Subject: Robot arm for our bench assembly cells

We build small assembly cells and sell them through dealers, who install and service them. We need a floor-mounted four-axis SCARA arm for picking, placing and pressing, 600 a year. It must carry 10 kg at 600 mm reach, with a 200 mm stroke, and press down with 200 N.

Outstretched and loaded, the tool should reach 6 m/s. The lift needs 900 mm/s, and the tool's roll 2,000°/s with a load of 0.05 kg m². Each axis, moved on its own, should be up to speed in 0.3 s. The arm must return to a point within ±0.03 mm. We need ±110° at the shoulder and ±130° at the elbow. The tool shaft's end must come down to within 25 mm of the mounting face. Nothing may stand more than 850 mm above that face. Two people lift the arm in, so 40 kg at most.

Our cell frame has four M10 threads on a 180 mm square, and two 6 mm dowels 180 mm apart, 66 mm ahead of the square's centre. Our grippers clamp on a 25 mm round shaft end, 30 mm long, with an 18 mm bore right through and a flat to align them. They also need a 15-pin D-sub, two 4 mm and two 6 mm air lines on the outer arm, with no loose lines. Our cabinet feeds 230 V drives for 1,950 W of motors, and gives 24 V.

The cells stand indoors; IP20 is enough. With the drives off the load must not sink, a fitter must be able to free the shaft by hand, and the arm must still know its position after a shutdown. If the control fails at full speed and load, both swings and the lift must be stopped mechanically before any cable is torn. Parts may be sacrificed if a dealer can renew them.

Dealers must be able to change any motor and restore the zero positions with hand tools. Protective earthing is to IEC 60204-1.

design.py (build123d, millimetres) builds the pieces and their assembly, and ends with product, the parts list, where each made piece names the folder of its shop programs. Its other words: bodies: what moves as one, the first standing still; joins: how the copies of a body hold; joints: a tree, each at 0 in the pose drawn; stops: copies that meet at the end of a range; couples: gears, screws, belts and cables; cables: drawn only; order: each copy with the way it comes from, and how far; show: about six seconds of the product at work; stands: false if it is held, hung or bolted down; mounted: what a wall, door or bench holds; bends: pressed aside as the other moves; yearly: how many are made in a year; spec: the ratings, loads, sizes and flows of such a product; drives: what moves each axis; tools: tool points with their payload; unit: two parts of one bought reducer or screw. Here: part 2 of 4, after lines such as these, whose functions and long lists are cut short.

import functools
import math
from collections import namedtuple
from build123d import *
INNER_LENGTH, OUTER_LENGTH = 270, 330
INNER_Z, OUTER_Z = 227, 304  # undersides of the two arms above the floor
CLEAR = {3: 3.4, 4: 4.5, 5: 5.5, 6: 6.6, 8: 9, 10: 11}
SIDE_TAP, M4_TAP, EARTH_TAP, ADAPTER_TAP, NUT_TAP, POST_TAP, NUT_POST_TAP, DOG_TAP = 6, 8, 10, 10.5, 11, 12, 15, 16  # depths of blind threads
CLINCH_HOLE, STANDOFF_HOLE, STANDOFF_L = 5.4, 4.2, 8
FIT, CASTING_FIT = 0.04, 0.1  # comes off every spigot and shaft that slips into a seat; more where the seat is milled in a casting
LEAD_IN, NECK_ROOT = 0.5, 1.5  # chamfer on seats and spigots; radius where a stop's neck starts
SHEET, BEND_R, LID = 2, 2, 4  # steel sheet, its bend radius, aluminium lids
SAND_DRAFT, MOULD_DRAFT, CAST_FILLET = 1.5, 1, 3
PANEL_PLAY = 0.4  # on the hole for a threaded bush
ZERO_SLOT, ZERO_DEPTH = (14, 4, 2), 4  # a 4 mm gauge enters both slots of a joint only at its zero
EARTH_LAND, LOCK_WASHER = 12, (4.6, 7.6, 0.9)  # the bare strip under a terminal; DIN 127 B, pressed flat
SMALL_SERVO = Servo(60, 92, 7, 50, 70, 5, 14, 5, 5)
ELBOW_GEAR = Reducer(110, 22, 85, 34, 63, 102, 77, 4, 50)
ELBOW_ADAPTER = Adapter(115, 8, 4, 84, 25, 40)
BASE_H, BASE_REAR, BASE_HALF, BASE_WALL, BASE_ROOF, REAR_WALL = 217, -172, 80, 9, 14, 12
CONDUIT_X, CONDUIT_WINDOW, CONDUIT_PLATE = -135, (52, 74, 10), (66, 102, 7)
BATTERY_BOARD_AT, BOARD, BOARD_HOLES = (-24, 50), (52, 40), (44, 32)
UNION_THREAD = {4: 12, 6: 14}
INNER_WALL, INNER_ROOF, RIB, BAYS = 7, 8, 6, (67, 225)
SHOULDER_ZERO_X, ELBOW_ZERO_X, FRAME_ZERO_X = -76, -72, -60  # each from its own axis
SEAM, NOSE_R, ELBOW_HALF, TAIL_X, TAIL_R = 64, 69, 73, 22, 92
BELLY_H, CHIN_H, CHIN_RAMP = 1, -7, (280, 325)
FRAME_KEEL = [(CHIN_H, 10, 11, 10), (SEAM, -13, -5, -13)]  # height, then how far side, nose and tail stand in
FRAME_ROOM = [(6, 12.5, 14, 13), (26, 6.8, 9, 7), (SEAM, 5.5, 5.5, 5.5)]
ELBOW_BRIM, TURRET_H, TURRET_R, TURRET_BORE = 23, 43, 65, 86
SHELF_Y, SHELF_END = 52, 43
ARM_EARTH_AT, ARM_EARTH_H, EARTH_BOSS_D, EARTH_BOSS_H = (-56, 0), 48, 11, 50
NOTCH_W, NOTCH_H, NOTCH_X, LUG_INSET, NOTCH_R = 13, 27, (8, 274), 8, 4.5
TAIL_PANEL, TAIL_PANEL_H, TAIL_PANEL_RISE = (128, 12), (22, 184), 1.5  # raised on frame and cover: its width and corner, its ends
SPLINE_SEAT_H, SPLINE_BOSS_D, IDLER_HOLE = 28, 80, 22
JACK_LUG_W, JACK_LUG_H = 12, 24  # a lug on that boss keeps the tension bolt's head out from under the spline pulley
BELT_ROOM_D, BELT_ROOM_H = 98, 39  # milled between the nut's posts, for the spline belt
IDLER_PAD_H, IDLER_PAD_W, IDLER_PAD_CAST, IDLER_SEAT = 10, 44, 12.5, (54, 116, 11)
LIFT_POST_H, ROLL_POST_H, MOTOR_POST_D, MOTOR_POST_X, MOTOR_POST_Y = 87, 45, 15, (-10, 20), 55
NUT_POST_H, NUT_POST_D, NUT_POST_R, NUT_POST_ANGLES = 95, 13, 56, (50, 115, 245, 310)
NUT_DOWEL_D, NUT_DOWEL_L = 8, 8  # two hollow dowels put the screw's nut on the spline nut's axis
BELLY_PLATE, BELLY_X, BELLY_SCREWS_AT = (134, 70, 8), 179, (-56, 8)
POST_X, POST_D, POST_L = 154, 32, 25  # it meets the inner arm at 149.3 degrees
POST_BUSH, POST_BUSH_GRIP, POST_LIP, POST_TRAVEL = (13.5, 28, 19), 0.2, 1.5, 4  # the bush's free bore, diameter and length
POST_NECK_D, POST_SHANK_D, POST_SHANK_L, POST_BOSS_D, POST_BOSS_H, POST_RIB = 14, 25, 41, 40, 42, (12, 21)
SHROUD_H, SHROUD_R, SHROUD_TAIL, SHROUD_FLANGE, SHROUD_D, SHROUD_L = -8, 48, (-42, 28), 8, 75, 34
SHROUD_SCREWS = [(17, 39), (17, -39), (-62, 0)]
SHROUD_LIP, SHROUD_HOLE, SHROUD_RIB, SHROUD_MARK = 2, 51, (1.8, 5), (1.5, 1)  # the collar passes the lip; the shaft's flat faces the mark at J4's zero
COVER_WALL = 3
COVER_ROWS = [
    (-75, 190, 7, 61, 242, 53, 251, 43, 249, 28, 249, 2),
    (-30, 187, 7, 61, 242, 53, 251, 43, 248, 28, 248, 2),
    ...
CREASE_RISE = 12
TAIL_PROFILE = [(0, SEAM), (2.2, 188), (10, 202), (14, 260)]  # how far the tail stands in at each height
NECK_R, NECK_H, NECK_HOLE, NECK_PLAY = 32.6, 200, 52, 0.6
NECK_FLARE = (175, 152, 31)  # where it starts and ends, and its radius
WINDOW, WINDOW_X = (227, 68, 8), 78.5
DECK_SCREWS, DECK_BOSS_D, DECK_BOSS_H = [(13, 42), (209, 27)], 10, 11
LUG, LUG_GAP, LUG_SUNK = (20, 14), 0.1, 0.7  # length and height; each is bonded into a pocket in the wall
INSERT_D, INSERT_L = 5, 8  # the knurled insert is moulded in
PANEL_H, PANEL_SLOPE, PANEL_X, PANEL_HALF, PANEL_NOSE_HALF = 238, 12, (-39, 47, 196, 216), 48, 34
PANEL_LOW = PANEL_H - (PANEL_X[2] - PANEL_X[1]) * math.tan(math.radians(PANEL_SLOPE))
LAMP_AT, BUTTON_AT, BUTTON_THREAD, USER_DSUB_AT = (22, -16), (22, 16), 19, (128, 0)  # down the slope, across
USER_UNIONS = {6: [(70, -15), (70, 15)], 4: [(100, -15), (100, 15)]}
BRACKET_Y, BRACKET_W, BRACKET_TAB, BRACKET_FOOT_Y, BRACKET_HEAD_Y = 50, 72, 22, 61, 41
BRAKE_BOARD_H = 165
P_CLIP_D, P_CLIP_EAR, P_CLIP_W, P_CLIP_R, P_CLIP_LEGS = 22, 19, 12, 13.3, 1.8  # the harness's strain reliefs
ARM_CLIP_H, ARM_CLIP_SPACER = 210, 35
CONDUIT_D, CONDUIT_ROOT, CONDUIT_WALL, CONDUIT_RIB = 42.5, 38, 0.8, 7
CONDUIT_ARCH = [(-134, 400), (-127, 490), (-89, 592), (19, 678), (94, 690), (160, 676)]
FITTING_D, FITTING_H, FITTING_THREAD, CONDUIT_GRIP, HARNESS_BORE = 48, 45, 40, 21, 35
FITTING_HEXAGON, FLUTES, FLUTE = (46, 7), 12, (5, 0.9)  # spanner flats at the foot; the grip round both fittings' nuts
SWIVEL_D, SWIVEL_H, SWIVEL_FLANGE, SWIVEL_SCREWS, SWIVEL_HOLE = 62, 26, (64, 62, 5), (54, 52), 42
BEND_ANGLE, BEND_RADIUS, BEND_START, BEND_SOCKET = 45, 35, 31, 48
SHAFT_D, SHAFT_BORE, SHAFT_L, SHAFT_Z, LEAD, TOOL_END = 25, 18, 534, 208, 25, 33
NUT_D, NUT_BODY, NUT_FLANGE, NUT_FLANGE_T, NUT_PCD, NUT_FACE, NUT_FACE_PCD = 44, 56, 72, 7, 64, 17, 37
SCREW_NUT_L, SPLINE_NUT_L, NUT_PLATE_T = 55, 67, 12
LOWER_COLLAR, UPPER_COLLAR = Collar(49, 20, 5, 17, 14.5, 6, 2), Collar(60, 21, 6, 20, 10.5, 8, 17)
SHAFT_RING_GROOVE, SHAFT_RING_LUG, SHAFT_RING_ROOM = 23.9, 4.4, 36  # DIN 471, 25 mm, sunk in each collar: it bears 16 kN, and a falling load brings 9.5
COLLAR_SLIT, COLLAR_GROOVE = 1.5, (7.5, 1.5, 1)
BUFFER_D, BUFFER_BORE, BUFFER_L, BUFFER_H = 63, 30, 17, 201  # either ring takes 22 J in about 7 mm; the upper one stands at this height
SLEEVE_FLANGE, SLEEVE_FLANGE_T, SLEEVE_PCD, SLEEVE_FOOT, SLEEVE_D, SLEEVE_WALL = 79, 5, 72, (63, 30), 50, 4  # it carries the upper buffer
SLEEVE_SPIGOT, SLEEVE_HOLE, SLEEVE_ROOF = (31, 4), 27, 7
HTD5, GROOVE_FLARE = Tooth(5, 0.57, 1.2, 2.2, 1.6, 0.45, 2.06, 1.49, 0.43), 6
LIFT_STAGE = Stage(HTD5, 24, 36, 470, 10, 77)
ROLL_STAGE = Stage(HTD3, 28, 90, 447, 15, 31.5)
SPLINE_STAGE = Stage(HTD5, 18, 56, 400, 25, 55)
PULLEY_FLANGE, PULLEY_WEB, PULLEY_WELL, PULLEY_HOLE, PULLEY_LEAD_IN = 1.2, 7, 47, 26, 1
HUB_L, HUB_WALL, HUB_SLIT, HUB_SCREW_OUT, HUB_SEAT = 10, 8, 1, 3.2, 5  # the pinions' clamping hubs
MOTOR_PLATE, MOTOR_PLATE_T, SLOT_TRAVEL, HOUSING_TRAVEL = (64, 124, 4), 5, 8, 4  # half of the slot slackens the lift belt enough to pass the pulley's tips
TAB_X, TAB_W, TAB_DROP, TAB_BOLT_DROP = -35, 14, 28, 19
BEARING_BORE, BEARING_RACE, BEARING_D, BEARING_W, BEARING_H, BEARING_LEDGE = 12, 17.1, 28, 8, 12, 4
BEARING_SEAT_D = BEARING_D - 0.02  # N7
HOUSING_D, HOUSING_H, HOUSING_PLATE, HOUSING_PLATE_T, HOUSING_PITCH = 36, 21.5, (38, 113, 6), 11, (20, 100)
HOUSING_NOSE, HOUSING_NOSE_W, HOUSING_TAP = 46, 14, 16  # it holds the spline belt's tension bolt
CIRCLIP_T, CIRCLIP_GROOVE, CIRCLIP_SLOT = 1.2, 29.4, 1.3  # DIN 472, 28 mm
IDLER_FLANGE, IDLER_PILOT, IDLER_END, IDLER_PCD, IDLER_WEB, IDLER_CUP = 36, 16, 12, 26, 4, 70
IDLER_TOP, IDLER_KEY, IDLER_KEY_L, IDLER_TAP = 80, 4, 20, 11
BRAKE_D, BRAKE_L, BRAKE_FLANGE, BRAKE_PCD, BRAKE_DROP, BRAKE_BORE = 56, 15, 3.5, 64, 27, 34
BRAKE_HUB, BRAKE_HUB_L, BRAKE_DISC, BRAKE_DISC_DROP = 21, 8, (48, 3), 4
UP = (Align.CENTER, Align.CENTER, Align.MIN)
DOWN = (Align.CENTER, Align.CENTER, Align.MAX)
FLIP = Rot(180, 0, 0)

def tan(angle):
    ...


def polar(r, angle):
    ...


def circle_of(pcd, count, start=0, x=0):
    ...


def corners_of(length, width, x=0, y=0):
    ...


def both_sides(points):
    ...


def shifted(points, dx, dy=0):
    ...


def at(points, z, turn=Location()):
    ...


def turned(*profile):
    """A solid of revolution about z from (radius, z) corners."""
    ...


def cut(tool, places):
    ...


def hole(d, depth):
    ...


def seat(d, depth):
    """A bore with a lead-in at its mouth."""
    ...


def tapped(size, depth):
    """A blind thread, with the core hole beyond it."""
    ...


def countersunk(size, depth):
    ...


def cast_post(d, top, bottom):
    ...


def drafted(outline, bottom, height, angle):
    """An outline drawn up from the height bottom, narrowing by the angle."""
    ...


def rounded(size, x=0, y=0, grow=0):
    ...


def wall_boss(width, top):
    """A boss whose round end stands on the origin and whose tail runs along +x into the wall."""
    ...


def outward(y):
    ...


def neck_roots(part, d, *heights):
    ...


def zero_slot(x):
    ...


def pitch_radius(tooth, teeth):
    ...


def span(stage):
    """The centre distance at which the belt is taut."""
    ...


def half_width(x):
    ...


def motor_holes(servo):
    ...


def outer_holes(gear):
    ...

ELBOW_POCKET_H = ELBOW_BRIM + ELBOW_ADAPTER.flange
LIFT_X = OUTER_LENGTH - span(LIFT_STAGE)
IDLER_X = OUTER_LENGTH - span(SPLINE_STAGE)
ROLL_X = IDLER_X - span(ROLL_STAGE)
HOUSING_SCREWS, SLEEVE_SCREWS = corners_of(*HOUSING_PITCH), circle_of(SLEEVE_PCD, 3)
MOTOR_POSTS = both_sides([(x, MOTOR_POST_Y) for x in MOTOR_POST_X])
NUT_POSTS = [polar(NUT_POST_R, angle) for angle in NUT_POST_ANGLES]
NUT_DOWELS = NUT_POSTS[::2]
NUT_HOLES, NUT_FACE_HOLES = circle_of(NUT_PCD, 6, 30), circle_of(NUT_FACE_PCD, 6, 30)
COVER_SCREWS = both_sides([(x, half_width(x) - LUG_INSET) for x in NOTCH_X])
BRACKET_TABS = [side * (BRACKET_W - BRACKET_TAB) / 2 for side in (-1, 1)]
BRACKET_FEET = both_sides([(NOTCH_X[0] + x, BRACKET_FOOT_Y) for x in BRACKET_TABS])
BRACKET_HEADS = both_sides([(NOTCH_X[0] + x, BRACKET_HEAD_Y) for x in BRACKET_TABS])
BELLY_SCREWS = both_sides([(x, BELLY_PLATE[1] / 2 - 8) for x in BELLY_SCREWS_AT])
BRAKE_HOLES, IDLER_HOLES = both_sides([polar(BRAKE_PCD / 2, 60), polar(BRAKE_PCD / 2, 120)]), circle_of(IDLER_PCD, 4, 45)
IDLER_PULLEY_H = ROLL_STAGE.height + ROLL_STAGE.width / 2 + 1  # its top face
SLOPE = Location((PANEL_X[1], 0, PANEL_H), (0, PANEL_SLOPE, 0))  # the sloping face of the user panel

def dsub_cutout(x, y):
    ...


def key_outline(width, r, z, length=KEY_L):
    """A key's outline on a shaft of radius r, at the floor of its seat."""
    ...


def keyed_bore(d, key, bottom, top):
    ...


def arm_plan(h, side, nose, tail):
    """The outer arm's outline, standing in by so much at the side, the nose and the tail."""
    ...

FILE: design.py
def egg(grow=0):
    """The outline of the shroud's flange and of its pad."""
    r1, r2, x = SHROUD_R + grow, SHROUD_TAIL[1] + grow, SHROUD_TAIL[0]
    angle = math.degrees(math.acos((r1 - r2) / x))
    (x1, y1), (x2, y2) = polar(r1, angle), polar(r2, angle)
    with BuildSketch() as outline:
        with BuildLine():
            ThreePointArc((x1, -y1), (r1, 0), (x1, y1))
            Line((x1, y1), (x + x2, y2))
            ThreePointArc((x + x2, y2), (x - r2, 0), (x + x2, -y2))
            Line((x + x2, -y2), (x1, -y1))
        make_face()
    return outline.sketch


def frame_room(stock=0):
    """An open tub with bosses, with this much stock on its pads."""
    rim = SEAM + stock
    with BuildPart() as room:
        loft([arm_plan(*row) for row in FRAME_ROOM[:-1]] + [arm_plan(rim, *FRAME_ROOM[-1][1:])], ruled=True)
        add(drafted(rounded((160, 200, 1), SHELF_END - 79), 0, TURRET_H, SAND_DRAFT), mode=Mode.SUBTRACT)
        add(cast_post(2 * TURRET_R, TURRET_H, 0), mode=Mode.SUBTRACT)
        for side in (1, -1):
            add(drafted(rounded((130, 40, 6), SHELF_END - 63, side * (SHELF_Y + 19)), TURRET_H - 10, 40, SAND_DRAFT), mode=Mode.SUBTRACT)
        cut(wall_boss(NOTCH_W + 9, SEAM + 4), [Pos(x, y) * outward(y) for x, y in COVER_SCREWS[2:]])
        cut(wall_boss(MOTOR_POST_D, ROLL_POST_H + stock), [Pos(x + ROLL_X, y) * outward(y) for x, y in MOTOR_POSTS])
        cut(wall_boss(MOTOR_POST_D + 2, SEAM + 4), [Pos(x + LIFT_X, y) * outward(y) for x, y in MOTOR_POSTS])
        cut(wall_boss(NUT_POST_D + 2, SEAM + 4), [Pos(OUTER_LENGTH, 0) * Rot(0, 0, a) * Pos(NUT_POST_R, 0) for a in NUT_POST_ANGLES])
        cut(wall_boss(RIB + 2, SPLINE_SEAT_H - 4), [Pos(OUTER_LENGTH, 0) * Rot(0, 0, a) * Pos(NUT_POST_R - 24, 0) for a in NUT_POST_ANGLES])
        cut(wall_boss(JACK_LUG_W, JACK_LUG_H), [Pos(OUTER_LENGTH - SPLINE_BOSS_D / 2, 0)])
        add(drafted(rounded((IDLER_PAD_W, 200, 1), IDLER_X), 0, IDLER_PAD_CAST, SAND_DRAFT), mode=Mode.SUBTRACT)
        add(drafted(rounded((POST_RIB[0], 200, 1), POST_X), 0, POST_RIB[1], SAND_DRAFT), mode=Mode.SUBTRACT)
        cut(wall_boss(EARTH_BOSS_D, EARTH_BOSS_H), at([ARM_EARTH_AT], 0, Rot(0, 0, 180)))
        for x, d, top in ((OUTER_LENGTH, SPLINE_BOSS_D, SPLINE_SEAT_H + stock), (POST_X, POST_BOSS_D, POST_BOSS_H)):
            cut(cast_post(d, top, 0), [Pos(x, 0)])
    return room.part


def tail_panel(start, end, lean, draft, inset=0):
    """The raised panel, from the height start near the seam to its rounded end; the tail leans in by so much for each mm."""
    way, r, half = math.copysign(1, end - start), TAIL_R + TAIL_PANEL_RISE - inset, TAIL_PANEL[0] / 2 - inset
    rows = [(h, way * (h - SEAM)) for h in (start, end - way * inset)]
    with BuildPart() as panel:
        with BuildSketch(Plane.YZ.offset(TAIL_X - TAIL_R / 2)) as outline:
            corners = [(half - run * tan(draft), h) for h, run in rows]
            Polygon(*corners, *[(-y, h) for y, h in corners[::-1]], align=None)
            fillet([v for v in outline.vertices() if abs(v.Y - rows[1][0]) < 0.01], TAIL_PANEL[1] - inset)
        extrude(amount=TAIL_R, dir=(-1, 0, 0))
        with Locations((TAIL_X, 0)):
            add(turned((0, start), (r - rows[0][1] * lean, start), (r - (rows[1][1] + 1) * lean, rows[1][0] + way), (0, rows[1][0] + way)), mode=Mode.INTERSECT)
    return panel.part


def frame_outside(stock=0):
    """The frame as cast, with this much stock on its rim and pads."""
    lean, over = (SEAM - CHIN_H) * tan(SAND_DRAFT), -stock * tan(SAND_DRAFT)
    (low, *tuck), (high, *flare) = FRAME_KEEL
    with BuildPart() as frame:
        loft([arm_plan(CHIN_H, lean, lean, lean), arm_plan(SEAM + stock, over, over, over)], ruled=True)
        loft([arm_plan(low, *tuck), arm_plan(high + stock, *[b + (b - a) * stock / (high - low) for a, b in zip(tuck, flare)])], ruled=True, mode=Mode.INTERSECT)
        with BuildSketch(Plane.XZ):  # the belly, which drops to a chin under the nose
            with BuildLine():
                ramp = Spline((CHIN_RAMP[0], BELLY_H), (CHIN_RAMP[1], CHIN_H - 0.5), tangents=((1, 0), (1, -0.3)))
                Polyline(ramp @ 1, (-TAIL_R, CHIN_H - 0.5), (-TAIL_R, BELLY_H), ramp @ 0)
            make_face()
        extrude(amount=TAIL_R, both=True, mode=Mode.SUBTRACT)
        add(tail_panel(SEAM + stock, TAIL_PANEL_H[0], tan(SAND_DRAFT), SAND_DRAFT))
        with Locations(Pos(BELLY_X, 0) * FLIP):
            add(drafted(rounded(BELLY_PLATE, grow=2), -BELLY_H - 1, BELLY_H + 1 + stock, 5))
        with Locations(Pos(OUTER_LENGTH, 0) * FLIP):
            add(drafted(egg(0.6), -BELLY_H - 1, BELLY_H + 1 - SHROUD_H + stock, 3))
    return frame.part


def frame_posts(stock=0):
    """They rise above the rim, and carry the lift motor and the screw's nut."""
    return [Pos(x + dx, y) * cast_post(d, top + stock, SEAM - 1)
            for points, dx, d, top in ((MOTOR_POSTS, LIFT_X, MOTOR_POST_D, LIFT_POST_H), (NUT_POSTS, OUTER_LENGTH, NUT_POST_D, NUT_POST_H)) for x, y in points]


NOTCH = (NOTCH_W, 2 * NOTCH_W, NOTCH_R)  # the recesses for the cover's screws
NOTCHES = [(x, y + math.copysign(NOTCH_W - NOTCH_R, y)) for x, y in COVER_SCREWS]


def make_arm_frame():
    nose = Pos(OUTER_LENGTH, 0)
    with BuildPart() as frame:
        add(frame_outside())
        add(frame_room(), mode=Mode.SUBTRACT)
        add(frame_posts())
        cut(seat(ELBOW_ADAPTER.od, ELBOW_POCKET_H - BELLY_H), [Pos(0, 0, BELLY_H) * FLIP])
        cut(hole(TURRET_BORE, TURRET_H), [Pos(0, 0, TURRET_H)])
        cut(hole(ELBOW_GEAR.screw, TURRET_H - ELBOW_POCKET_H), at(outer_holes(ELBOW_GEAR), TURRET_H))
        extrude(zero_slot(FRAME_ZERO_X), amount=BELLY_H + ZERO_DEPTH, mode=Mode.SUBTRACT)
        for x, y in NOTCHES:
            extrude(Plane.XY.offset(NOTCH_H) * rounded(NOTCH, x, y), amount=CHIN_H - NOTCH_H, mode=Mode.SUBTRACT)
        cut(hole(CLEAR[4], SEAM), at(COVER_SCREWS, SEAM))
        with BuildSketch(Plane.XY.offset(ARM_EARTH_H)):
            with Locations(ARM_EARTH_AT):
                SlotCenterToCenter(2 * EARTH_LAND, EARTH_LAND, rotation=90)
        extrude(amount=EARTH_BOSS_H - ARM_EARTH_H, mode=Mode.SUBTRACT)
        cut(tapped(4, EARTH_TAP), at([ARM_EARTH_AT], ARM_EARTH_H))
        cut(tapped(4, M4_TAP), at(BRACKET_FEET, SEAM))
        cut(tapped(5, POST_TAP), at(shifted(MOTOR_POSTS, ROLL_X), ROLL_POST_H) + at(shifted(MOTOR_POSTS, LIFT_X), LIFT_POST_H))
        cut(tapped(5, NUT_POST_TAP), at(shifted(NUT_POSTS, OUTER_LENGTH), NUT_POST_H))
        cut(seat(NUT_DOWEL_D, NUT_DOWEL_L / 2), at(shifted(NUT_DOWELS, OUTER_LENGTH), NUT_POST_H))
        cut(hole(BELT_ROOM_D, NUT_POST_H - BELT_ROOM_H), [nose * Pos(0, 0, NUT_POST_H)])
        cut(seat(NUT_BODY, SPLINE_SEAT_H - SHROUD_H), [nose * Pos(0, 0, SPLINE_SEAT_H)])
        cut(tapped(4, NUT_TAP), at(shifted(NUT_HOLES, OUTER_LENGTH), SPLINE_SEAT_H))
        cut(tapped(4, M4_TAP), at(shifted(SHROUD_SCREWS, OUTER_LENGTH), SHROUD_H, FLIP))
        extrude(Plane.XY.offset(IDLER_PAD_H) * rounded(IDLER_SEAT, IDLER_X), amount=SEAM, mode=Mode.SUBTRACT)
        cut(hole(IDLER_HOLE, IDLER_PAD_H), [Pos(IDLER_X, 0, IDLER_PAD_H)])
        cut(hole(5, IDLER_PAD_H), at(shifted(HOUSING_SCREWS, IDLER_X), IDLER_PAD_H))
        cut(hole(4, IDLER_PAD_H), at(shifted(BELLY_SCREWS, BELLY_X), IDLER_PAD_H))
        cut(seat(POST_SHANK_D, POST_BOSS_H), [Pos(POST_X, 0) * FLIP])
    return frame.part


def cover_section(row, wall, steepness):
    """Half a section of the cover, or of the room in it: a smooth curve that rounds each corner of the row."""
    x, crease, step, *upper, blend = row
    low, side = SEAM - 2 * bool(wall), lambda h: half_width(x) - (h - SEAM) * tan(MOULD_DRAFT)
    corners = [(side(low), low), (side(crease), crease), (side(crease + CREASE_RISE) - step, crease + CREASE_RISE), *zip(upper[::2], upper[1::2]), (0, upper[-1])]
    corners = [Vector(0, y, h) for y, h in corners]
    inward = [Vector(0, a.Z - b.Z, b.Y - a.Y).normalized() for a, b in zip(corners, corners[1:])]
    mitres = [(a + b) * wall / (1 + a.dot(b)) for a, b in zip([inward[0], *inward], [*inward, inward[-1]])]
    corners = [c + Vector(x, m.Y, m.Z * steepness * (k > 0)) for k, (c, m) in enumerate(zip(corners, mitres))]
    poles = [corners[0]]
    for before, corner, after, reach in zip(corners, corners[1:], corners[2:], (2, 3, 1.6 * blend, 1.4 * blend, blend, 6)):
        back, on = [corner + (p - corner).normalized() * min(reach, 0.42 * (p - corner).length) for p in (before, after)]
        poles += [back, corner, on]
    poles.append(corners[-1])
    spans, keel = len(poles) - 3, Vector(x, 0, low)
    curve = Edge.make_bspline([tuple(p) for p in poles], [0] * 3 + list(range(spans + 1)) + [spans] * 3, 3)
    return Face(Wire([curve, Edge.make_line(poles[-1], keel), Edge.make_line(keel, poles[0])]))

@functools.cache
def cover_skin(wall):
    """The solid within the cover's outer face, or within a face that lies so much further in."""
    rises = [(b[6] - a[6]) / (b[0] - a[0]) for a, b in zip([COVER_ROWS[0], *COVER_ROWS], COVER_ROWS[1:])] + [0]
    sections = [cover_section(row, wall, math.hypot(1, rise)) for row, rise in zip(COVER_ROWS, rises)]
    tail = [(TAIL_R - inset - wall, h - 0.3 * wall) for inset, h in TAIL_PROFILE]
    r, room = NECK_R - wall, BUFFER_D / 2 + NECK_PLAY + wall
    with BuildPart() as skin:
        loft(sections)
        revolve(sections[-1], Axis((OUTER_LENGTH, 0, 0), (0, 0, 1)), -90)
        mirror(about=Plane.XZ)
        with BuildSketch(Plane((TAIL_X, 0, 0), x_dir=(*polar(1, 100), 0), z_dir=(*polar(1, 10), 0))):  # the rounded tail
            Polygon((tail[0][0] + 0.1, SEAM - 6), *tail[1:], (2 * TAIL_R, tail[-1][1]), (2 * TAIL_R, SEAM - 6), align=None)
        revolve(axis=Axis((TAIL_X, 0, 0), (0, 0, 1)), revolution_arc=160, mode=Mode.SUBTRACT)
        with BuildSketch(Plane.XZ.move(Pos(OUTER_LENGTH, 0))):  # the neck, which flares into the nose
            with BuildLine():
                flare = RadiusArc((r + 0.5, NECK_FLARE[0] - 0.1 * wall), (r + 11 + 0.3 * wall, NECK_FLARE[1] - 0.7 * wall), -NECK_FLARE[2] - wall)
                Polyline(flare @ 1, ((flare @ 1).X, 135), (0, 135), (0, NECK_H - wall), (r, NECK_H - wall), flare @ 0)
            make_face()
        revolve(axis=Axis((OUTER_LENGTH, 0, 0), (0, 0, 1)))
        cut(turned((0, 0), (room, 0), (room + 20 * tan(MOULD_DRAFT), 20), (0, 20)), [Pos(OUTER_LENGTH, 0, NECK_H - wall)])  # the spine ends round the buffer
        add(tail_panel(SEAM - 2 * bool(wall), TAIL_PANEL_H[1], TAIL_PROFILE[1][0] / (TAIL_PROFILE[1][1] - SEAM), MOULD_DRAFT, wall))
    return skin.part


def above_panel():
    """All that lies above the user panel."""
    with BuildPart() as space:
        with BuildSketch(Plane.XZ):
            Polygon((-60, PANEL_H), (PANEL_X[1], PANEL_H), (PANEL_X[2], PANEL_LOW), (240, PANEL_LOW), (240, 270), (-60, 270), align=None)
        extrude(amount=60, both=True)
    return space.part


def deck_screws():
    return at(both_sides(DECK_SCREWS[:1]), PANEL_H) + at(both_sides(DECK_SCREWS[1:]), PANEL_LOW)


def deck_boss():
    r = DECK_BOSS_D / 2
    return turned((0, 0), (r - 0.3, 0), (r, 6), (r - 0.3, DECK_BOSS_H), (0, DECK_BOSS_H))


@functools.cache
def cover_lip():
    """The lip that reaches down round the window onto the panel."""
    with BuildPart() as lip:
        add(drafted(rounded(WINDOW, WINDOW_X, grow=1.6), 200, 60, -MOULD_DRAFT))
        add(above_panel(), mode=Mode.INTERSECT)
        add(cover_skin(COVER_WALL / 2), mode=Mode.INTERSECT)
    return lip.part


@functools.cache
def cover_openings():
    with BuildPart() as openings:
        add(drafted(rounded(WINDOW, WINDOW_X, grow=-0.6), 200, 60, -MOULD_DRAFT))
        add(above_panel(), mode=Mode.INTERSECT)
        with Locations(*deck_screws()):
            Cone(CLEAR[4] / 2, CLEAR[4] / 2 + 0.3, 20, align=UP)
        with Locations((OUTER_LENGTH, 0, NECK_H - COVER_WALL)):
            Cone(NECK_HOLE / 2, NECK_HOLE / 2 + 0.2, 10, align=UP)
    return openings.part


SIDE_TAPER = math.degrees(math.atan2(ELBOW_HALF - NOSE_R, OUTER_LENGTH))
LUGS = [Pos(x, y, SEAM) * Rot(0, 0, -SIDE_TAPER if y > 0 else 180 + SIDE_TAPER) for x, y in COVER_SCREWS]


LUG_BACK = LUG_INSET - COVER_WALL + LUG_SUNK


def lug_pocket():
    """It places a lug along the wall and flush with the rim."""
    return drafted(rounded((LUG[0] + 2 * LUG_GAP, 2 * LUG_BACK, LUG_GAP)), 0, LUG[1] + LUG_GAP, MOULD_DRAFT)


def make_cover():
    with BuildPart() as cover:
        add(cover_skin(0))
        add(cover_skin(COVER_WALL), mode=Mode.SUBTRACT)
        add(cover_lip())
        with Locations(*deck_screws()):
            add(deck_boss())
        cut(lug_pocket(), LUGS)
        add(cover_openings(), mode=Mode.SUBTRACT)
    return cover.part


def lug_block():
    """Its back, toward +y, leans with the cover's wall, to which it is bonded."""
    back, length, height = LUG_BACK - LUG_GAP, *LUG
    with BuildSketch() as outline:
        with BuildLine():
            Polyline((5, 0), (5, back - 2.5), (length / 2, back - 2.5), (length / 2, back), (-length / 2, back), (-length / 2, back - 2.5), (-5, back - 2.5), (-5, 0))
            ThreePointArc((-5, 0), (0, -5), (5, 0))
        make_face()
    return drafted(outline.sketch, 0, height, MOULD_DRAFT)


def lug_passage():
    """Room for the screw's tip, above the insert."""
    return turned((0, INSERT_L), (CLEAR[4] / 2, INSERT_L), (CLEAR[4] / 2 + 0.1, LUG[1]), (0, LUG[1]))


@functools.cache
def make_cover_lug():
    with BuildPart() as lug:
        add(lug_block())
        cut(hole(INSERT_D, INSERT_L), [FLIP])
        add(lug_passage(), mode=Mode.SUBTRACT)
    return lug.part


def shroud_outside():
    """Drawn with its flange on z = 0 and the cup upward."""
    r = SHROUD_D / 2
    with BuildPart() as shroud:
        add(drafted(egg(), 0, SHROUD_FLANGE, 2))
        add(turned((0, 1), (r + 0.6, 1), (r + 0.4, 13), (r, 13.4), (r - 0.1, 19), (r - 0.5, 19.4), (r - 0.8, SHROUD_L - 1), (r - 1.8, SHROUD_L), (0, SHROUD_L)))
        for x, y in SHROUD_SCREWS:
            with Locations(Pos(x, y, COVER_WALL) * Rot(0, 0, math.degrees(math.atan2(y, x)))):
                add(drafted(rounded((19, 9, 4.4), 5), 0, SHROUD_FLANGE, -2), mode=Mode.SUBTRACT)
        with BuildSketch(Plane.XZ.offset(SHROUD_HOLE / 2 + 2)):
            with Locations((0, SHROUD_L)):
                Polygon((-SHROUD_MARK[0] / 2, 0), (0, -SHROUD_MARK[1]), (SHROUD_MARK[0] / 2, 0), align=None)
        extrude(amount=r, mode=Mode.SUBTRACT)
    return shroud.part


def shroud_inside():
    r, floor = SHROUD_D / 2 - COVER_WALL, SHROUD_L - SHROUD_LIP
    with BuildPart() as room:
        add(drafted(egg(-COVER_WALL), 0, SHROUD_FLANGE - COVER_WALL, 2))
        for x, y in SHROUD_SCREWS:
            with Locations(Pos(x, y) * Rot(0, 0, math.degrees(math.atan2(y, x)))):
                add(drafted(rounded((24, 14, 6.9), 5), 0, SHROUD_FLANGE, -2), mode=Mode.SUBTRACT)
        add(turned((0, 0), (r + 0.4, 0), (r - 0.8, floor - 1), (r - 1.8, floor), (SHROUD_HOLE / 2, floor), (SHROUD_HOLE / 2 - 0.1, SHROUD_L), (0, SHROUD_L)))
        with Locations(Pos(0, 0, floor) * FLIP):  # ribs that grip the buffer
            with PolarLocations(BUFFER_D / 2 + 1.7, 6):
                add(drafted(rounded((4, SHROUD_RIB[0], 0.5)), 0, SHROUD_RIB[1], 2), mode=Mode.SUBTRACT)
        with Locations(*SHROUD_SCREWS):
            Cone(CLEAR[4] / 2 + 0.05, CLEAR[4] / 2, COVER_WALL, align=UP)
    return room.part


def make_shroud():
    with BuildPart() as shroud:
        add(shroud_outside())
        add(shroud_inside(), mode=Mode.SUBTRACT)
    return shroud.part


def make_belly_plate():
    with BuildPart() as plate:
        extrude(rounded(BELLY_PLATE), amount=LID)
        cut(countersunk(4, LID), at(BELLY_SCREWS, LID))
        cut(hole(POST_NECK_D + 2 * NECK_ROOT + 2, LID), [Pos(POST_X - BELLY_X, 0, LID)])
    return plate.part


POST_BORE, POST_HOLE = POST_BUSH[1] - POST_BUSH_GRIP, POST_NECK_D + 2 * POST_TRAVEL
POST_PIN_END, POST_PIN_R = POST_LIP + POST_BUSH[2] - POST_BUSH_GRIP, (POST_SHANK_D - FIT) / 2
POST_NECK = [(POST_NECK_D / 2 - LEAD_IN, POST_PIN_END), (POST_NECK_D / 2, POST_PIN_END - LEAD_IN), (POST_NECK_D / 2, -LID), (POST_PIN_R, -LID)]


def make_stop_post():
    """A steel cup round the bush, which presses its lip against the belly plate."""
    with BuildPart() as post:
        add(turned((0, 0), (POST_D / 2, 0), (POST_D / 2, POST_L - 1), (POST_D / 2 - 1, POST_L), (0, POST_L)))
        cut(seat(POST_BORE, POST_L - POST_LIP), [Pos(0, 0, POST_L)])
        cut(hole(POST_HOLE, POST_L), [Pos(0, 0, POST_L)])
    return post.part


def make_post_pin():
    """Its shank slips into the frame and stands on the belly plate, so a bent pin comes out with the plate."""
    end = -LID - POST_SHANK_L
    with BuildPart() as pin:
        add(turned((0, POST_PIN_END), *POST_NECK, (POST_PIN_R, end + LEAD_IN), (POST_PIN_R - LEAD_IN, end), (0, end)))
        fillet(neck_roots(pin, POST_NECK_D, -LID), NECK_ROOT)
        cut(tapped(5, POST_TAP), [Pos(0, 0, POST_PIN_END)])
    return pin.part


def strip(points, thickness, radius, width):
    """Sheet bent along y, from the corners (x, z) of its middle surface."""
    with BuildLine(Plane.XZ) as middle:
        FilletPolyline(*points, radius=radius + thickness / 2)
    path = middle.wire()
    with BuildPart() as sheet:
        with BuildSketch(Plane(path @ 0, x_dir=(0, 1, 0), z_dir=path % 0)):
            Rectangle(width, thickness)
        sweep(path=path)
    return sheet.part


BRACKET_H = PANEL_H - SHEET - SEAM
BRACKET_FOOT, BRACKET_HEAD = BRACKET_FOOT_Y - BRACKET_Y + 7, BRACKET_Y - BRACKET_HEAD_Y + 6.5
BRACKET_NOTCH = 18  # clears the cover's lug and the press nuts
BRACKET_STANDOFFS = corners_of(*BOARD_HOLES, 0, BRAKE_BOARD_H - SEAM)
BRACKET_SLOTS, BRACKET_SLOT = [(side * 14, 52) for side in (1, -1)], (10, 4)
BRACKET_CLIP_HOLE = (P_CLIP_EAR - NOTCH_X[0], ARM_CLIP_H - SEAM)


@functools.cache
def make_harness_bracket():
    """A Z whose web's inner face lies on x = 0."""
    t = SHEET / 2
    web = Location(Plane.YZ.offset(SHEET))
    with BuildPart() as bracket:
        add(strip([(BRACKET_FOOT, t), (t, t), (t, BRACKET_H - t), (-BRACKET_HEAD, BRACKET_H - t)], SHEET, BEND_R, BRACKET_W))
        for z in (0, BRACKET_H):
            with BuildSketch(Plane.YZ):
                with Locations((0, z)):
                    RectangleRounded(BRACKET_W - 2 * BRACKET_TAB, 2 * BRACKET_NOTCH, 3)
            extrude(amount=30, both=True, mode=Mode.SUBTRACT)
        cut(hole(CLEAR[4], SHEET), at([(BRACKET_FOOT_Y - BRACKET_Y, y) for y in BRACKET_TABS], SHEET))
        cut(hole(CLINCH_HOLE, SHEET), at([(BRACKET_HEAD_Y - BRACKET_Y, y) for y in BRACKET_TABS], BRACKET_H))
        cut(hole(STANDOFF_HOLE, SHEET), [web * place for place in at(BRACKET_STANDOFFS, 0)])
        cut(hole(CLEAR[5], SHEET), [web * Pos(*BRACKET_CLIP_HOLE)])
        with BuildSketch(Plane.YZ):  # slots to tie spare lead
            with Locations(*BRACKET_SLOTS):
                SlotOverall(*BRACKET_SLOT, rotation=90)
        extrude(amount=SHEET, mode=Mode.SUBTRACT)
    return bracket.part


PANEL_OUTLINE = [(PANEL_X[0], PANEL_HALF - 9), (PANEL_X[0] + 9, PANEL_HALF), (150, PANEL_HALF), (185, PANEL_NOSE_HALF + 4), (PANEL_X[3] - 10, PANEL_NOSE_HALF + 4), (PANEL_X[3], PANEL_NOSE_HALF - 2)]


def make_user_panel():
    drop, lag = SHEET / 2, SHEET / 2 * tan(PANEL_SLOPE / 2)
    with BuildPart() as panel:
        add(strip([(PANEL_X[0], PANEL_H - drop), (PANEL_X[1] - lag, PANEL_H - drop), (PANEL_X[2] - lag, PANEL_LOW - drop), (PANEL_X[3], PANEL_LOW - drop)], SHEET, BEND_R, 2 * PANEL_HALF))
        with BuildSketch():
            Polygon(*PANEL_OUTLINE, *[(x, -y) for x, y in PANEL_OUTLINE[::-1]], align=None)
        extrude(amount=PANEL_H, dir=(0, 0, 1), mode=Mode.INTERSECT)
        cut(hole(SWIVEL_HOLE, SHEET), [Pos(0, 0, PANEL_H)])
        cut(hole(CLEAR[4], SHEET), at(BRACKET_HEADS, PANEL_H))
        cut(hole(CLINCH_HOLE, SHEET), at(corners_of(*SWIVEL_SCREWS), PANEL_H) + deck_screws())
        cut(hole(BUTTON_THREAD + PANEL_PLAY, SHEET), [SLOPE * place for place in at([LAMP_AT, BUTTON_AT], 0)])
        for tube, points in USER_UNIONS.items():
            cut(hole(UNION_THREAD[tube] + PANEL_PLAY, SHEET), [SLOPE * place for place in at(points, 0)])
        extrude(SLOPE * dsub_cutout(*USER_DSUB_AT), amount=-SHEET, mode=Mode.SUBTRACT)
    return panel.part


# ======== Lift and roll drives
TAB_Y = MOTOR_POST_Y
TAB_RELIEF = (TAB_X + 2.6 * MOTOR_PLATE_T, MOTOR_PLATE_T)  # where it ends, and its width


@functools.cache
def make_motor_plate():
    t, edge = MOTOR_PLATE_T, TAB_Y - TAB_W / 2
    with BuildPart() as plate:
        extrude(rounded(MOTOR_PLATE), amount=t)
        with Locations((TAB_RELIEF[0], edge - TAB_RELIEF[1], 0)):
            Box(30, 30, t, align=(Align.MAX, Align.MIN, Align.MIN), mode=Mode.SUBTRACT)
        with Locations((0, TAB_Y)):  # the tab for the tension bolt
            add(strip([(TAB_RELIEF[0], t / 2), (TAB_X + t / 2, t / 2), (TAB_X + t / 2, t - TAB_DROP)], t, t, TAB_W))
        cut(hole(5, t), [Pos(TAB_X, TAB_Y, t - TAB_BOLT_DROP) * Rot(0, -90, 0)])
        cut(hole(SMALL_SERVO.pilot + 0.2, t), [Pos(0, 0, t)])
        cut(hole(SMALL_SERVO.screw, t), at(motor_holes(SMALL_SERVO), t))
        cut(hole(4, t), at(BRAKE_HOLES, t))
        with BuildSketch():
            with Locations(*MOTOR_POSTS):
                SlotCenterToCenter(SLOT_TRAVEL, CLEAR[5])
        extrude(amount=t, mode=Mode.SUBTRACT)
    return plate.part


def nut_plate_outline():
    with BuildSketch() as outline:
        Polygon(*NUT_POSTS, align=None)
        offset(amount=NUT_POST_D / 2 - 0.5)
        Circle(NUT_FLANGE / 2 + 8)
        fillet([v for v in outline.vertices() if abs(Vector(v).length - NUT_FLANGE / 2 - 8) < 0.01], 12)
    return outline.sketch


def make_nut_plate():
    with BuildPart() as plate:
        extrude(nut_plate_outline(), amount=NUT_PLATE_T)
        cut(seat(NUT_BODY, NUT_PLATE_T), [FLIP])
        cut(hole(4, NUT_PLATE_T), at(NUT_HOLES + SLEEVE_SCREWS, NUT_PLATE_T))
        cut(hole(CLEAR[5], NUT_PLATE_T), at(NUT_POSTS, NUT_PLATE_T))
        cut(seat(NUT_DOWEL_D, NUT_DOWEL_L / 2 + LEAD_IN), at(NUT_DOWELS, 0, FLIP))
    return plate.part


SLEEVE_L = BUFFER_H - NUT_POST_H - NUT_PLATE_T
SLEEVE_OUTSIDE = [(SLEEVE_FLANGE / 2, 0), (SLEEVE_FLANGE / 2, SLEEVE_FLANGE_T), (SLEEVE_FOOT[0] / 2, SLEEVE_FLANGE_T), (SLEEVE_FOOT[0] / 2, SLEEVE_FOOT[1]),
                  (SLEEVE_D / 2, SLEEVE_FOOT[1] + 14), (SLEEVE_D / 2, SLEEVE_L), (SLEEVE_SPIGOT[0] / 2, SLEEVE_L),
                  (SLEEVE_SPIGOT[0] / 2, SLEEVE_L + SLEEVE_SPIGOT[1] - LEAD_IN), (SLEEVE_SPIGOT[0] / 2 - LEAD_IN, SLEEVE_L + SLEEVE_SPIGOT[1])]
SLEEVE_INSIDE = [(NUT_BODY / 2 + LEAD_IN, 0), (NUT_BODY / 2, LEAD_IN), (NUT_BODY / 2, SLEEVE_FOOT[1] - 2), (SLEEVE_D / 2 - SLEEVE_WALL, SLEEVE_FOOT[1] + 13),
                 (SLEEVE_D / 2 - SLEEVE_WALL, SLEEVE_L - SLEEVE_ROOF), (SLEEVE_HOLE / 2, SLEEVE_L - SLEEVE_ROOF), (SLEEVE_HOLE / 2, SLEEVE_L + SLEEVE_SPIGOT[1])]


def make_stop_sleeve():
    """Centred on the screw nut's ring, it leads the upper collar's blow past the cover into the nut plate."""
    with BuildPart() as sleeve:
        add(turned(*SLEEVE_OUTSIDE, *SLEEVE_INSIDE[::-1]))
        cut(hole(CLEAR[4], SLEEVE_FLANGE_T), at(SLEEVE_SCREWS, SLEEVE_FLANGE_T))
    return sleeve.part


def tip_radius(tooth, teeth):
    return pitch_radius(tooth, teeth) - tooth.cord


def groove_radius(tooth, teeth):
    """Where the round bottom of each groove has its centre."""
    return tip_radius(tooth, teeth) - tooth.depth + tooth.root


def groove_flank(tooth, teeth):
    """The +y side of the groove on +x: where its flank starts and ends, the centre of its tip radius, and where that meets the tip circle."""
    tip, along, into = tip_radius(tooth, teeth), Vector(*polar(1, GROOVE_FLARE)), Vector(*polar(1, 90 + GROOVE_FLARE))
    start = Vector(groove_radius(tooth, teeth), 0) + into * tooth.root
    beside = start + into * tooth.tip
    run = math.sqrt((tip - tooth.tip) ** 2 - beside.dot(into) ** 2) - beside.dot(along)
    centre = beside + along * run
    return start, start + along * run, centre, centre.normalized() * tip


def toothed(tooth, teeth, z):
    start, end, centre, edge = groove_flank(tooth, teeth)
    tip, step = tip_radius(tooth, teeth), 360 / teeth
    corner = centre + (end + edge - centre * 2).normalized() * tooth.tip
    with BuildSketch(Plane.XY.offset(z)) as wheel:
        with BuildLine(mode=Mode.PRIVATE) as groove:
            ThreePointArc(end, corner, edge)
            Line(start, end)
            mirror(about=Plane.XZ)
            ThreePointArc((start.X, -start.Y), (tip - tooth.depth, 0), start)
            ThreePointArc(edge, polar(tip, step / 2), Vector(edge.X, -edge.Y).rotate(Axis.Z, step))
        make_face([line.rotate(Axis.Z, k * step) for k in range(teeth) for line in groove.edges()])
    return wheel.sketch


def face_width(stage):
    return stage.width + 2


def nut_pulley(stage, recess):
    """Its recess, which opens downward, centres it on the end of a rotary nut; its other edge leads into the belt."""
    width, tip = face_width(stage), tip_radius(stage.tooth, stage.large)
    with BuildPart() as pulley:
        extrude(toothed(stage.tooth, stage.large, 0), amount=width)
        add(turned((tip - PULLEY_LEAD_IN, width), (tip + 1, width - PULLEY_LEAD_IN - 1), (tip + 1, width)), mode=Mode.SUBTRACT)
        cut(seat(NUT_D, recess), [FLIP])
        cut(hole(PULLEY_HOLE, width), [Pos(0, 0, width)])
        cut(hole(CLEAR[4], width), at(NUT_FACE_HOLES, width))
        if width > recess + PULLEY_WEB + 1:
            cut(hole(PULLEY_WELL, width - recess - PULLEY_WEB), [Pos(0, 0, width)])
    return pulley.part


SPLINE_PULLEY_H = SPLINE_STAGE.height - face_width(SPLINE_STAGE) / 2
SPLINE_RECESS = SPLINE_SEAT_H + NUT_FACE - SPLINE_PULLEY_H
SCREW_PULLEY_H = LIFT_STAGE.height + face_width(LIFT_STAGE) / 2
SCREW_RECESS = SCREW_PULLEY_H - NUT_POST_H + NUT_FACE


def make_spline_pulley():
    return nut_pulley(SPLINE_STAGE, SPLINE_RECESS)


def make_screw_pulley():
    return nut_pulley(LIFT_STAGE, SCREW_RECESS)


def make_counter_pulley():
    """Dished over the bearing housing."""
    width = face_width(ROLL_STAGE)
    with BuildPart() as pulley:
        extrude(toothed(ROLL_STAGE.tooth, ROLL_STAGE.large, 0), amount=width)
        cut(hole(IDLER_CUP, width - IDLER_WEB), [FLIP])
        cut(seat(IDLER_PILOT, IDLER_WEB), [Pos(0, 0, width - IDLER_WEB) * FLIP])
        cut(countersunk(4, IDLER_WEB), at(IDLER_HOLES, width))
    return pulley.part


BEARING_TOP = BEARING_H + 2 * BEARING_W
IDLER_FLANGE_H = IDLER_PULLEY_H - IDLER_WEB
IDLER_SHOULDER_H = SPLINE_STAGE.height - SPLINE_STAGE.width / 2 - 0.75 - PULLEY_FLANGE
JOURNAL = [(BEARING_BORE / 2 - LEAD_IN, BEARING_H + 0.3), (BEARING_BORE / 2 + 0.005, BEARING_H + 0.3 + LEAD_IN), (BEARING_BORE / 2 + 0.005, BEARING_TOP),
           (IDLER_PILOT / 2, BEARING_TOP), (IDLER_PILOT / 2, IDLER_FLANGE_H - IDLER_WEB), (IDLER_FLANGE / 2, IDLER_FLANGE_H - IDLER_WEB)]
PULLEY_END = [(IDLER_FLANGE / 2, IDLER_FLANGE_H), ((IDLER_PILOT - FIT) / 2, IDLER_FLANGE_H), ((IDLER_PILOT - FIT) / 2, IDLER_SHOULDER_H), ((IDLER_END - FIT) / 2, IDLER_SHOULDER_H),
              ((IDLER_END - FIT) / 2, IDLER_TOP - LEAD_IN), (IDLER_END / 2 - LEAD_IN, IDLER_TOP)]


def make_countershaft():
    with BuildPart() as shaft:
        add(turned((0, JOURNAL[0][1]), *JOURNAL, *PULLEY_END, (0, IDLER_TOP)))
        cut(tapped(5, IDLER_TAP), [Pos(0, 0, JOURNAL[0][1]) * FLIP])
        cut(hole(4, IDLER_WEB), at(IDLER_HOLES, IDLER_FLANGE_H))
        extrude(key_outline(IDLER_KEY, IDLER_END / 2, SPLINE_STAGE.height, IDLER_KEY_L), amount=IDLER_KEY, mode=Mode.SUBTRACT)
    return shaft.part


HOUSING_SEAT = IDLER_PAD_H + HOUSING_H - BEARING_H
HOUSING_JACK = Pos(HOUSING_NOSE, 0, HOUSING_PLATE_T / 2) * Rot(0, 90, 0)


def housing_outline():
    with BuildSketch() as outline:
        RectangleRounded(*HOUSING_PLATE)
        Rectangle(HOUSING_NOSE, HOUSING_NOSE_W, align=(Align.MIN, Align.CENTER))
        fillet([v for v in outline.vertices() if abs(v.X - HOUSING_PLATE[0] / 2) < 0.01 and abs(v.Y) < HOUSING_NOSE_W], 10)
    return outline.sketch


def make_bearing_housing():
    """Its slots lie outside the pulley and the lift drive, where a key reaches them from above."""
    with BuildPart() as housing:
        extrude(housing_outline(), amount=HOUSING_PLATE_T)
        Cylinder(HOUSING_D / 2, HOUSING_H, align=UP)
        cut(seat(BEARING_SEAT_D, HOUSING_SEAT), [Pos(0, 0, HOUSING_H)])
        cut(hole(BEARING_D - BEARING_LEDGE, HOUSING_H), [Pos(0, 0, HOUSING_H)])
        cut(hole(CIRCLIP_GROOVE, CIRCLIP_SLOT), [Pos(0, 0, BEARING_TOP - IDLER_PAD_H + CIRCLIP_SLOT)])
        cut(tapped(5, HOUSING_TAP), [HOUSING_JACK])
        with BuildSketch():
            with Locations(*HOUSING_SCREWS):
                SlotCenterToCenter(HOUSING_TRAVEL, CLEAR[5])
        extrude(amount=HOUSING_PLATE_T, mode=Mode.SUBTRACT)
    return housing.part


def hub_root(stage):
    return stage.width / 2 + 0.75 + PULLEY_FLANGE


def hub_screw(stage, bore):
    """The seat of the clamp screw's head in a stock pulley's hub; it faces +y."""
    return Pos(-bore / 2 - HUB_SCREW_OUT, HUB_SEAT, hub_root(stage) + (HUB_SLIT + HUB_L) / 2) * Rot(-90, 0, 0)


def make_stock_pulley(stage, bore, key):
    """Flanged, with its teeth centred on z = 0 and its slit hub above."""
    root, r, hub = hub_root(stage), tip_radius(stage.tooth, stage.small) + 2.5, bore / 2 + HUB_WALL
    half = root - PULLEY_FLANGE
    with BuildPart() as pulley:
        extrude(toothed(stage.tooth, stage.small, -half), amount=2 * half)
        with Locations((0, 0, half), (0, 0, -root)):
            Cylinder(r, PULLEY_FLANGE, align=UP)
        with Locations((0, 0, root)):
            Cylinder(hub, HUB_L, align=UP)
            Box(hub, COLLAR_SLIT, HUB_L, align=(Align.MAX, Align.CENTER, Align.MIN), mode=Mode.SUBTRACT)
            Box(hub + 1, 2 * hub + 2, HUB_SLIT, align=(Align.MAX, Align.CENTER, Align.MIN), mode=Mode.SUBTRACT)
        add(keyed_bore(bore, key, -root, root + HUB_L), mode=Mode.SUBTRACT)
        cut(hole(7.5, hub), [hub_screw(stage, bore) * FLIP])
        cut(hole(CLEAR[4], HUB_SEAT), [hub_screw(stage, bore)])
        cut(hole(4, 2 * hub), [hub_screw(stage, bore)])
    return pulley.part


def make_belt(stage):
    """Round the small pulley on the origin and the large one along +x."""
    tooth, distance = stage.tooth, span(stage)
    r1, r2 = pitch_radius(tooth, stage.small), pitch_radius(tooth, stage.large)
    lean = math.asin((r2 - r1) / distance)
    wrap, run = r1 * (math.pi / 2 - lean), distance * math.cos(lean)

    def point(s, out):
        """At s along the pitch line from behind the small pulley, so far outside it."""
        if s < 0 or s > stage.length / 2:
            x, y = point(-s % stage.length, out)
            return x, -y
        if s < wrap:
            return -(r1 + out) * math.cos(s / r1), (r1 + out) * math.sin(s / r1)
        if s < wrap + run:
            return (s - wrap) * math.cos(lean) - (r1 + out) * math.sin(lean), (s - wrap) * math.sin(lean) + (r1 + out) * math.cos(lean)
        turn = (stage.length / 2 - s) / r2
        return distance + (r2 + out) * math.cos(turn), (r2 + out) * math.sin(turn)

    sunk = tooth.height - tooth.nose  # the centre of a tooth's nose, below the land
    slant = math.degrees(math.asin((tooth.heel - sunk) / (tooth.nose + tooth.heel)))
    foot = polar(tooth.nose + tooth.heel, slant)[0]
    heel = [(foot - u, tooth.heel - v) for u, v in (polar(tooth.heel, angle) for angle in (90, 45 + slant / 2, slant))]
    shape = [(-u, v) for u, v in heel] + [(0, tooth.height)] + heel[::-1]
    teeth = [[point(k * tooth.pitch + u, -tooth.cord - v) for u, v in shape] for k in range(stage.length // tooth.pitch)]
    inside = [edge for this, following in zip(teeth, teeth[1:] + teeth[:1])
              for edge in (*[Edge.make_three_point_arc(*this[k:k + 3]) for k in (0, 2, 4)], Edge.make_line(this[-1], following[0]))]
    back = [point(s, tooth.back) for s in (-wrap, 0, wrap, wrap + run, stage.length / 2, -wrap - run)]
    with BuildPart() as belt:
        with BuildSketch():
            with BuildLine():
                ThreePointArc(*back[:3])
                Line(*back[2:4])
                ThreePointArc(*back[3:])
                Line(back[5], back[0])
            make_face()
            make_face(inside, mode=Mode.SUBTRACT)
        extrude(amount=stage.width / 2, both=True)
    return belt.part

def make_brake_body():
    """Its flange's upper face lies on z = 0; the coil hangs below the disc, which has 1 mm of room all round."""
    r, bore, room, top, bottom = BRAKE_D / 2, BRAKE_BORE / 2, BRAKE_DISC[0] / 2 + 1, 0.1 - BRAKE_DISC_DROP, -0.1 - BRAKE_DISC_DROP - BRAKE_DISC[1]
    with BuildPart() as body:
        add(turned((bore, 0), (BRAKE_PCD / 2 + 4, 0), (BRAKE_PCD / 2 + 4, -BRAKE_FLANGE), (r, -BRAKE_FLANGE), (r, -BRAKE_L), (bore, -BRAKE_L),
                   (bore, bottom), (room, bottom), (room, top), (bore, top)))
        cut(hole(CLEAR[4], BRAKE_FLANGE), at(BRAKE_HOLES, 0))
    return body.part


def make_brake_disc():
    """It floats on the square hub."""
    with BuildPart() as disc:
        with BuildSketch(Plane.XY.offset(-BRAKE_DISC_DROP)):
            Circle(BRAKE_DISC[0] / 2)
            Rectangle(BRAKE_HUB + FIT, BRAKE_HUB + FIT, mode=Mode.SUBTRACT)
        extrude(amount=-BRAKE_DISC[1])
    return disc.part


def make_brake_hub():
    """Keyed, and shut in between the pinion's hub and the washer on the shaft's end."""
    with BuildPart() as hub:
        Box(BRAKE_HUB, BRAKE_HUB, BRAKE_HUB_L, align=DOWN)
        chamfer(hub.edges().filter_by(Axis.Z), 1)
        add(keyed_bore(SMALL_SERVO.shaft, SMALL_SERVO.key, -BRAKE_HUB_L, 0), mode=Mode.SUBTRACT)
    return hub.part


# ======== Screw-spline
def ball_tracks(d, bottom, length):
    with BuildPart() as tracks:
        with Locations(*at(circle_of(SHAFT_D + 1.4, 3, 60), bottom)):
            Cylinder(d / 2, length, align=UP)
    return tracks.part


def ring_seat(size):
    """The floor of the recess in a collar's far end from its buffer; it looks out of that end."""
    return Pos(0, 0, size.ring_h) * (Location() if size.ring_h > size.height / 2 else FLIP)


COLLAR_HEIGHTS = {LOWER_COLLAR: TOOL_END, UPPER_COLLAR: SHAFT_L - UPPER_COLLAR.height}


def shaft_rings():
    return [Pos(0, 0, height) * ring_seat(size) for size, height in COLLAR_HEIGHTS.items()]


def make_shaft():
    """Tool end: 25 h7 with an 18 bore, a flat and a conical seat."""
    r = (SHAFT_D - FIT) / 2
    helix = Helix(LEAD, LEAD, r + 0.7)
    with BuildPart() as groove:
        with BuildSketch(Plane.XZ):
            with Locations((r + 0.7, 0)):
                Circle(2)
        sweep(path=helix, is_frenet=True)
    with BuildPart() as shaft:
        add(turned((SHAFT_BORE / 2, 0), (r - 1, 0), (r, 1), (r, SHAFT_L - 1), (r - 1, SHAFT_L), (SHAFT_BORE / 2, SHAFT_L)))
        for turn in range(19):
            cut(groove.part, [Pos(0, 0, TOOL_END + 11 + turn * LEAD) * Rot(0, 0, 100)])
        add(ball_tracks(3.6, 0, SHAFT_L), mode=Mode.SUBTRACT)
        cut(make_sleeve(SHAFT_RING_GROOVE, SHAFT_D, CIRCLIP_SLOT), shaft_rings())
        with Locations((0, r, 15)):
            Box(SHAFT_D, 2, 10, mode=Mode.SUBTRACT)
        cut(turned((0, -2), (2.2, 0.2), (0, 0.2)), [Pos(r, 0, 15) * Rot(0, 90, 0)])
    return shaft.part


def races(gap):
    """The nut's outside where its two ball rows run in the outer ring."""
    r = NUT_D / 2 + 2 + gap
    return [(r, NUT_FLANGE_T), (r, -3), (r + 1.5, -5), (r, -7), (r, -17), (r + 1.5, -19), (r, -21), (r, -30)]


@functools.cache
def make_nut_ring():
    """The outer ring of a rotary nut; its flange seats on z = 0."""
    r = (NUT_BODY - FIT) / 2
    with BuildPart() as ring:
        add(turned(*races(0.05), (r - LEAD_IN, -30), (r, LEAD_IN - 30), (r, 0), (NUT_FLANGE / 2, 0), (NUT_FLANGE / 2, NUT_FLANGE_T)))
        cut(hole(CLEAR[4], NUT_FLANGE_T), at(NUT_HOLES, NUT_FLANGE_T))
    return ring.part


def make_rotary_nut(length, splined):
    r, bore, end = (NUT_D - FIT) / 2, SHAFT_D / 2 + 0.02, NUT_FACE - length
    with BuildPart() as nut:
        add(turned((bore, NUT_FACE), (r - LEAD_IN, NUT_FACE), (r, NUT_FACE - LEAD_IN), (r, NUT_FLANGE_T), *races(0), (r, -30), (r, end), (bore, end)))
        cut(hole(4, 10), at(NUT_FACE_HOLES, NUT_FACE))
        if splined:
            add(ball_tracks(3.5, end, length))
    return nut.part


def collar_screw(size):
    """The seat of the clamp screw's head, which faces -y."""
    return Pos(size.screw_r, -size.seat, size.screw_h) * Rot(90, 0, 0)


def ring_depth(size):
    return min(size.ring_h, size.height - size.ring_h)


def collar_counterbore(size):
    return 1.5 * size.screw + 1.5


def collar(size, grooved):
    with BuildPart() as ring:
        Cylinder(size.d / 2, size.height, align=UP)
        cut(hole(SHAFT_D, size.height), [Pos(0, 0, size.height)])
        chamfer(ring.edges().filter_by(GeomType.CIRCLE), LEAD_IN)
        cut(seat(SHAFT_RING_ROOM, ring_depth(size)), [ring_seat(size) * Pos(0, 0, ring_depth(size))])  # its floor meets the bore with a sharp edge
        if grooved:
            z, width, depth = COLLAR_GROOVE
            add(turned((size.d / 2 - depth, z), (size.d / 2, z), (size.d / 2, z + width), (size.d / 2 - depth, z + width)), mode=Mode.SUBTRACT)
        Box(size.d, COLLAR_SLIT, size.height, align=(Align.MIN, Align.CENTER, Align.MIN), mode=Mode.SUBTRACT)
        cut(hole(collar_counterbore(size), size.d), [collar_screw(size) * FLIP])
        cut(hole(CLEAR[size.screw], size.seat), [collar_screw(size)])
        cut(hole(size.screw, size.d), [collar_screw(size)])
    return ring.part


def make_lower_collar():
    return collar(LOWER_COLLAR, True)


def make_upper_collar():
    return collar(UPPER_COLLAR, False)


@functools.cache
def make_buffer():
    with BuildPart() as buffer:
        Cylinder(BUFFER_D / 2, BUFFER_L, align=UP)
        chamfer(buffer.edges().filter_by(GeomType.CIRCLE), 1)
        cut(hole(BUFFER_BORE, BUFFER_L), [Pos(0, 0, BUFFER_L)])
    return buffer.part


# ======== Conduit and fittings
SWIVEL_Z = OUTER_Z + PANEL_H
SOCKET = Pos(-BEND_RADIUS, 0, BEND_START) * Rot(0, -BEND_ANGLE, 0) * Pos(BEND_RADIUS, 0, 0)  # where the angled fitting's bend ends


@functools.cache
def conduit_path():
    """The conduit's centre line, from the floor of one fitting's socket to the other's."""
    mouth = Vector(CONDUIT_X, 0, BASE_H + FITTING_H)
    floor, lip = [(Pos(INNER_LENGTH, 0, SWIVEL_Z) * SOCKET * Pos(0, 0, s)).position for s in (BEND_SOCKET - CONDUIT_GRIP, BEND_SOCKET)]
    with BuildLine() as path:
        Line(mouth - Vector(0, 0, CONDUIT_GRIP), mouth)
        Spline(mouth, *[(x, 0, z) for x, z in CONDUIT_ARCH], lip, tangents=((0, 0, 1), (floor - lip).normalized()))
        Line(lip, floor)
    return path.wire()


def conduit_plane(s):
    """Square to the conduit at s along it; x lies across the arch."""
    path = conduit_path()
    return Plane(path @ (s / path.length), x_dir=(0, 1, 0), z_dir=path % (s / path.length))


@functools.cache
def conduit_runs():
    """Where the two runs begin and end: they meet over the shoulder axis."""
    length = conduit_path().length
    crown = min(range(300, 600), key=lambda s: abs(conduit_plane(s).origin.X))
    return (0, crown - 0.5), (crown + 0.5, length)


def make_conduit(start, end):
    ribs = round((end - start) / CONDUIT_RIB)
    wave = [(k + f, d) for k in range(ribs) for f, d in ((0, CONDUIT_ROOT), (0.25, CONDUIT_D), (0.75, CONDUIT_D))] + [(ribs, CONDUIT_ROOT)]
    planes = [conduit_plane(start + k * (end - start) / ribs) for k, _ in wave]
    outer, inner = [Solid.make_loft([Wire.make_circle(d / 2 - wall, plane) for plane, (_, d) in zip(planes, wave)], ruled=True) for wall in (0, CONDUIT_WALL)]
    skins = [face for solid in (outer, inner) for face in solid.faces() if face.geom_type != GeomType.PLANE]
    rims = [Face(Wire.make_circle(CONDUIT_ROOT / 2, plane), [Wire.make_circle(CONDUIT_ROOT / 2 - CONDUIT_WALL, plane)]) for plane in (planes[0], planes[-1])]
    return Solid(Shell(skins + rims))


def conduit_socket(mouth):
    """The socket's inside, from the mouth down, with the barb that drops between two ribs."""
    r, barb = CONDUIT_D / 2 + 0.1, mouth - CONDUIT_RIB
    return [(r + LEAD_IN, mouth), (r, mouth - 1), (r, barb + 1.2), (r - 0.7, barb), (r - 0.7, barb - 0.8), (r, barb - 0.8), (r, mouth - CONDUIT_GRIP), (HARNESS_BORE / 2, mouth - CONDUIT_GRIP)]


def flutes(r, bottom, length):
    with BuildPart() as grip:
        with Locations((0, 0, bottom)):
            with PolarLocations(r - FLUTE[1], FLUTES):
                Box(3, FLUTE[0], length, align=(Align.MIN, Align.CENTER, Align.MIN))
    return grip.part


def make_straight_fitting():
    r, (across, flats) = FITTING_D / 2, FITTING_HEXAGON
    with BuildPart() as fitting:
        add(hexagon(across, 0, flats))
        cut(hole(FITTING_THREAD - 1, flats), [Pos(0, 0, flats)])
        add(turned((HARNESS_BORE / 2, -10), (FITTING_THREAD / 2, -10), (FITTING_THREAD / 2, flats), (r, flats), (r, 10), (r - 1, 10), (r - 1, 13), (r + 0.5, 13), (r + 0.5, 28), (r, FITTING_H),
                   *conduit_socket(FITTING_H)))
        add(flutes(r, 28, FITTING_H), mode=Mode.SUBTRACT)
    return fitting.part


def swivel_spigot(gap):
    r = HARNESS_BORE / 2 + 5 + gap
    return [(r, SWIVEL_H), (r, 18 + gap), (r + 2, 18 + gap), (r + 2, 14 - gap), (r, 14 - gap), (r, 8 - gap), (HARNESS_BORE / 2, 8 - gap)]


def make_swivel_base():
    r = SWIVEL_D / 2 - 0.5
    with BuildPart() as base:
        extrude(rounded((*SWIVEL_FLANGE[:2], 5)), amount=SWIVEL_FLANGE[2])
        add(turned((0, -4), (SWIVEL_HOLE / 2 - 0.3, -4), (SWIVEL_HOLE / 2 - 0.3, 0), (r, 0), (r, SWIVEL_H - 1.5), (r - 2, SWIVEL_H - 1.5), (r - 2, SWIVEL_H), (0, SWIVEL_H)))
        add(turned((0, SWIVEL_H), *swivel_spigot(0.1), (HARNESS_BORE / 2, -4), (0, -4)), mode=Mode.SUBTRACT)
        cut(hole(CLEAR[4], SWIVEL_FLANGE[2]), at(corners_of(*SWIVEL_SCREWS), SWIVEL_FLANGE[2]))
    return base.part
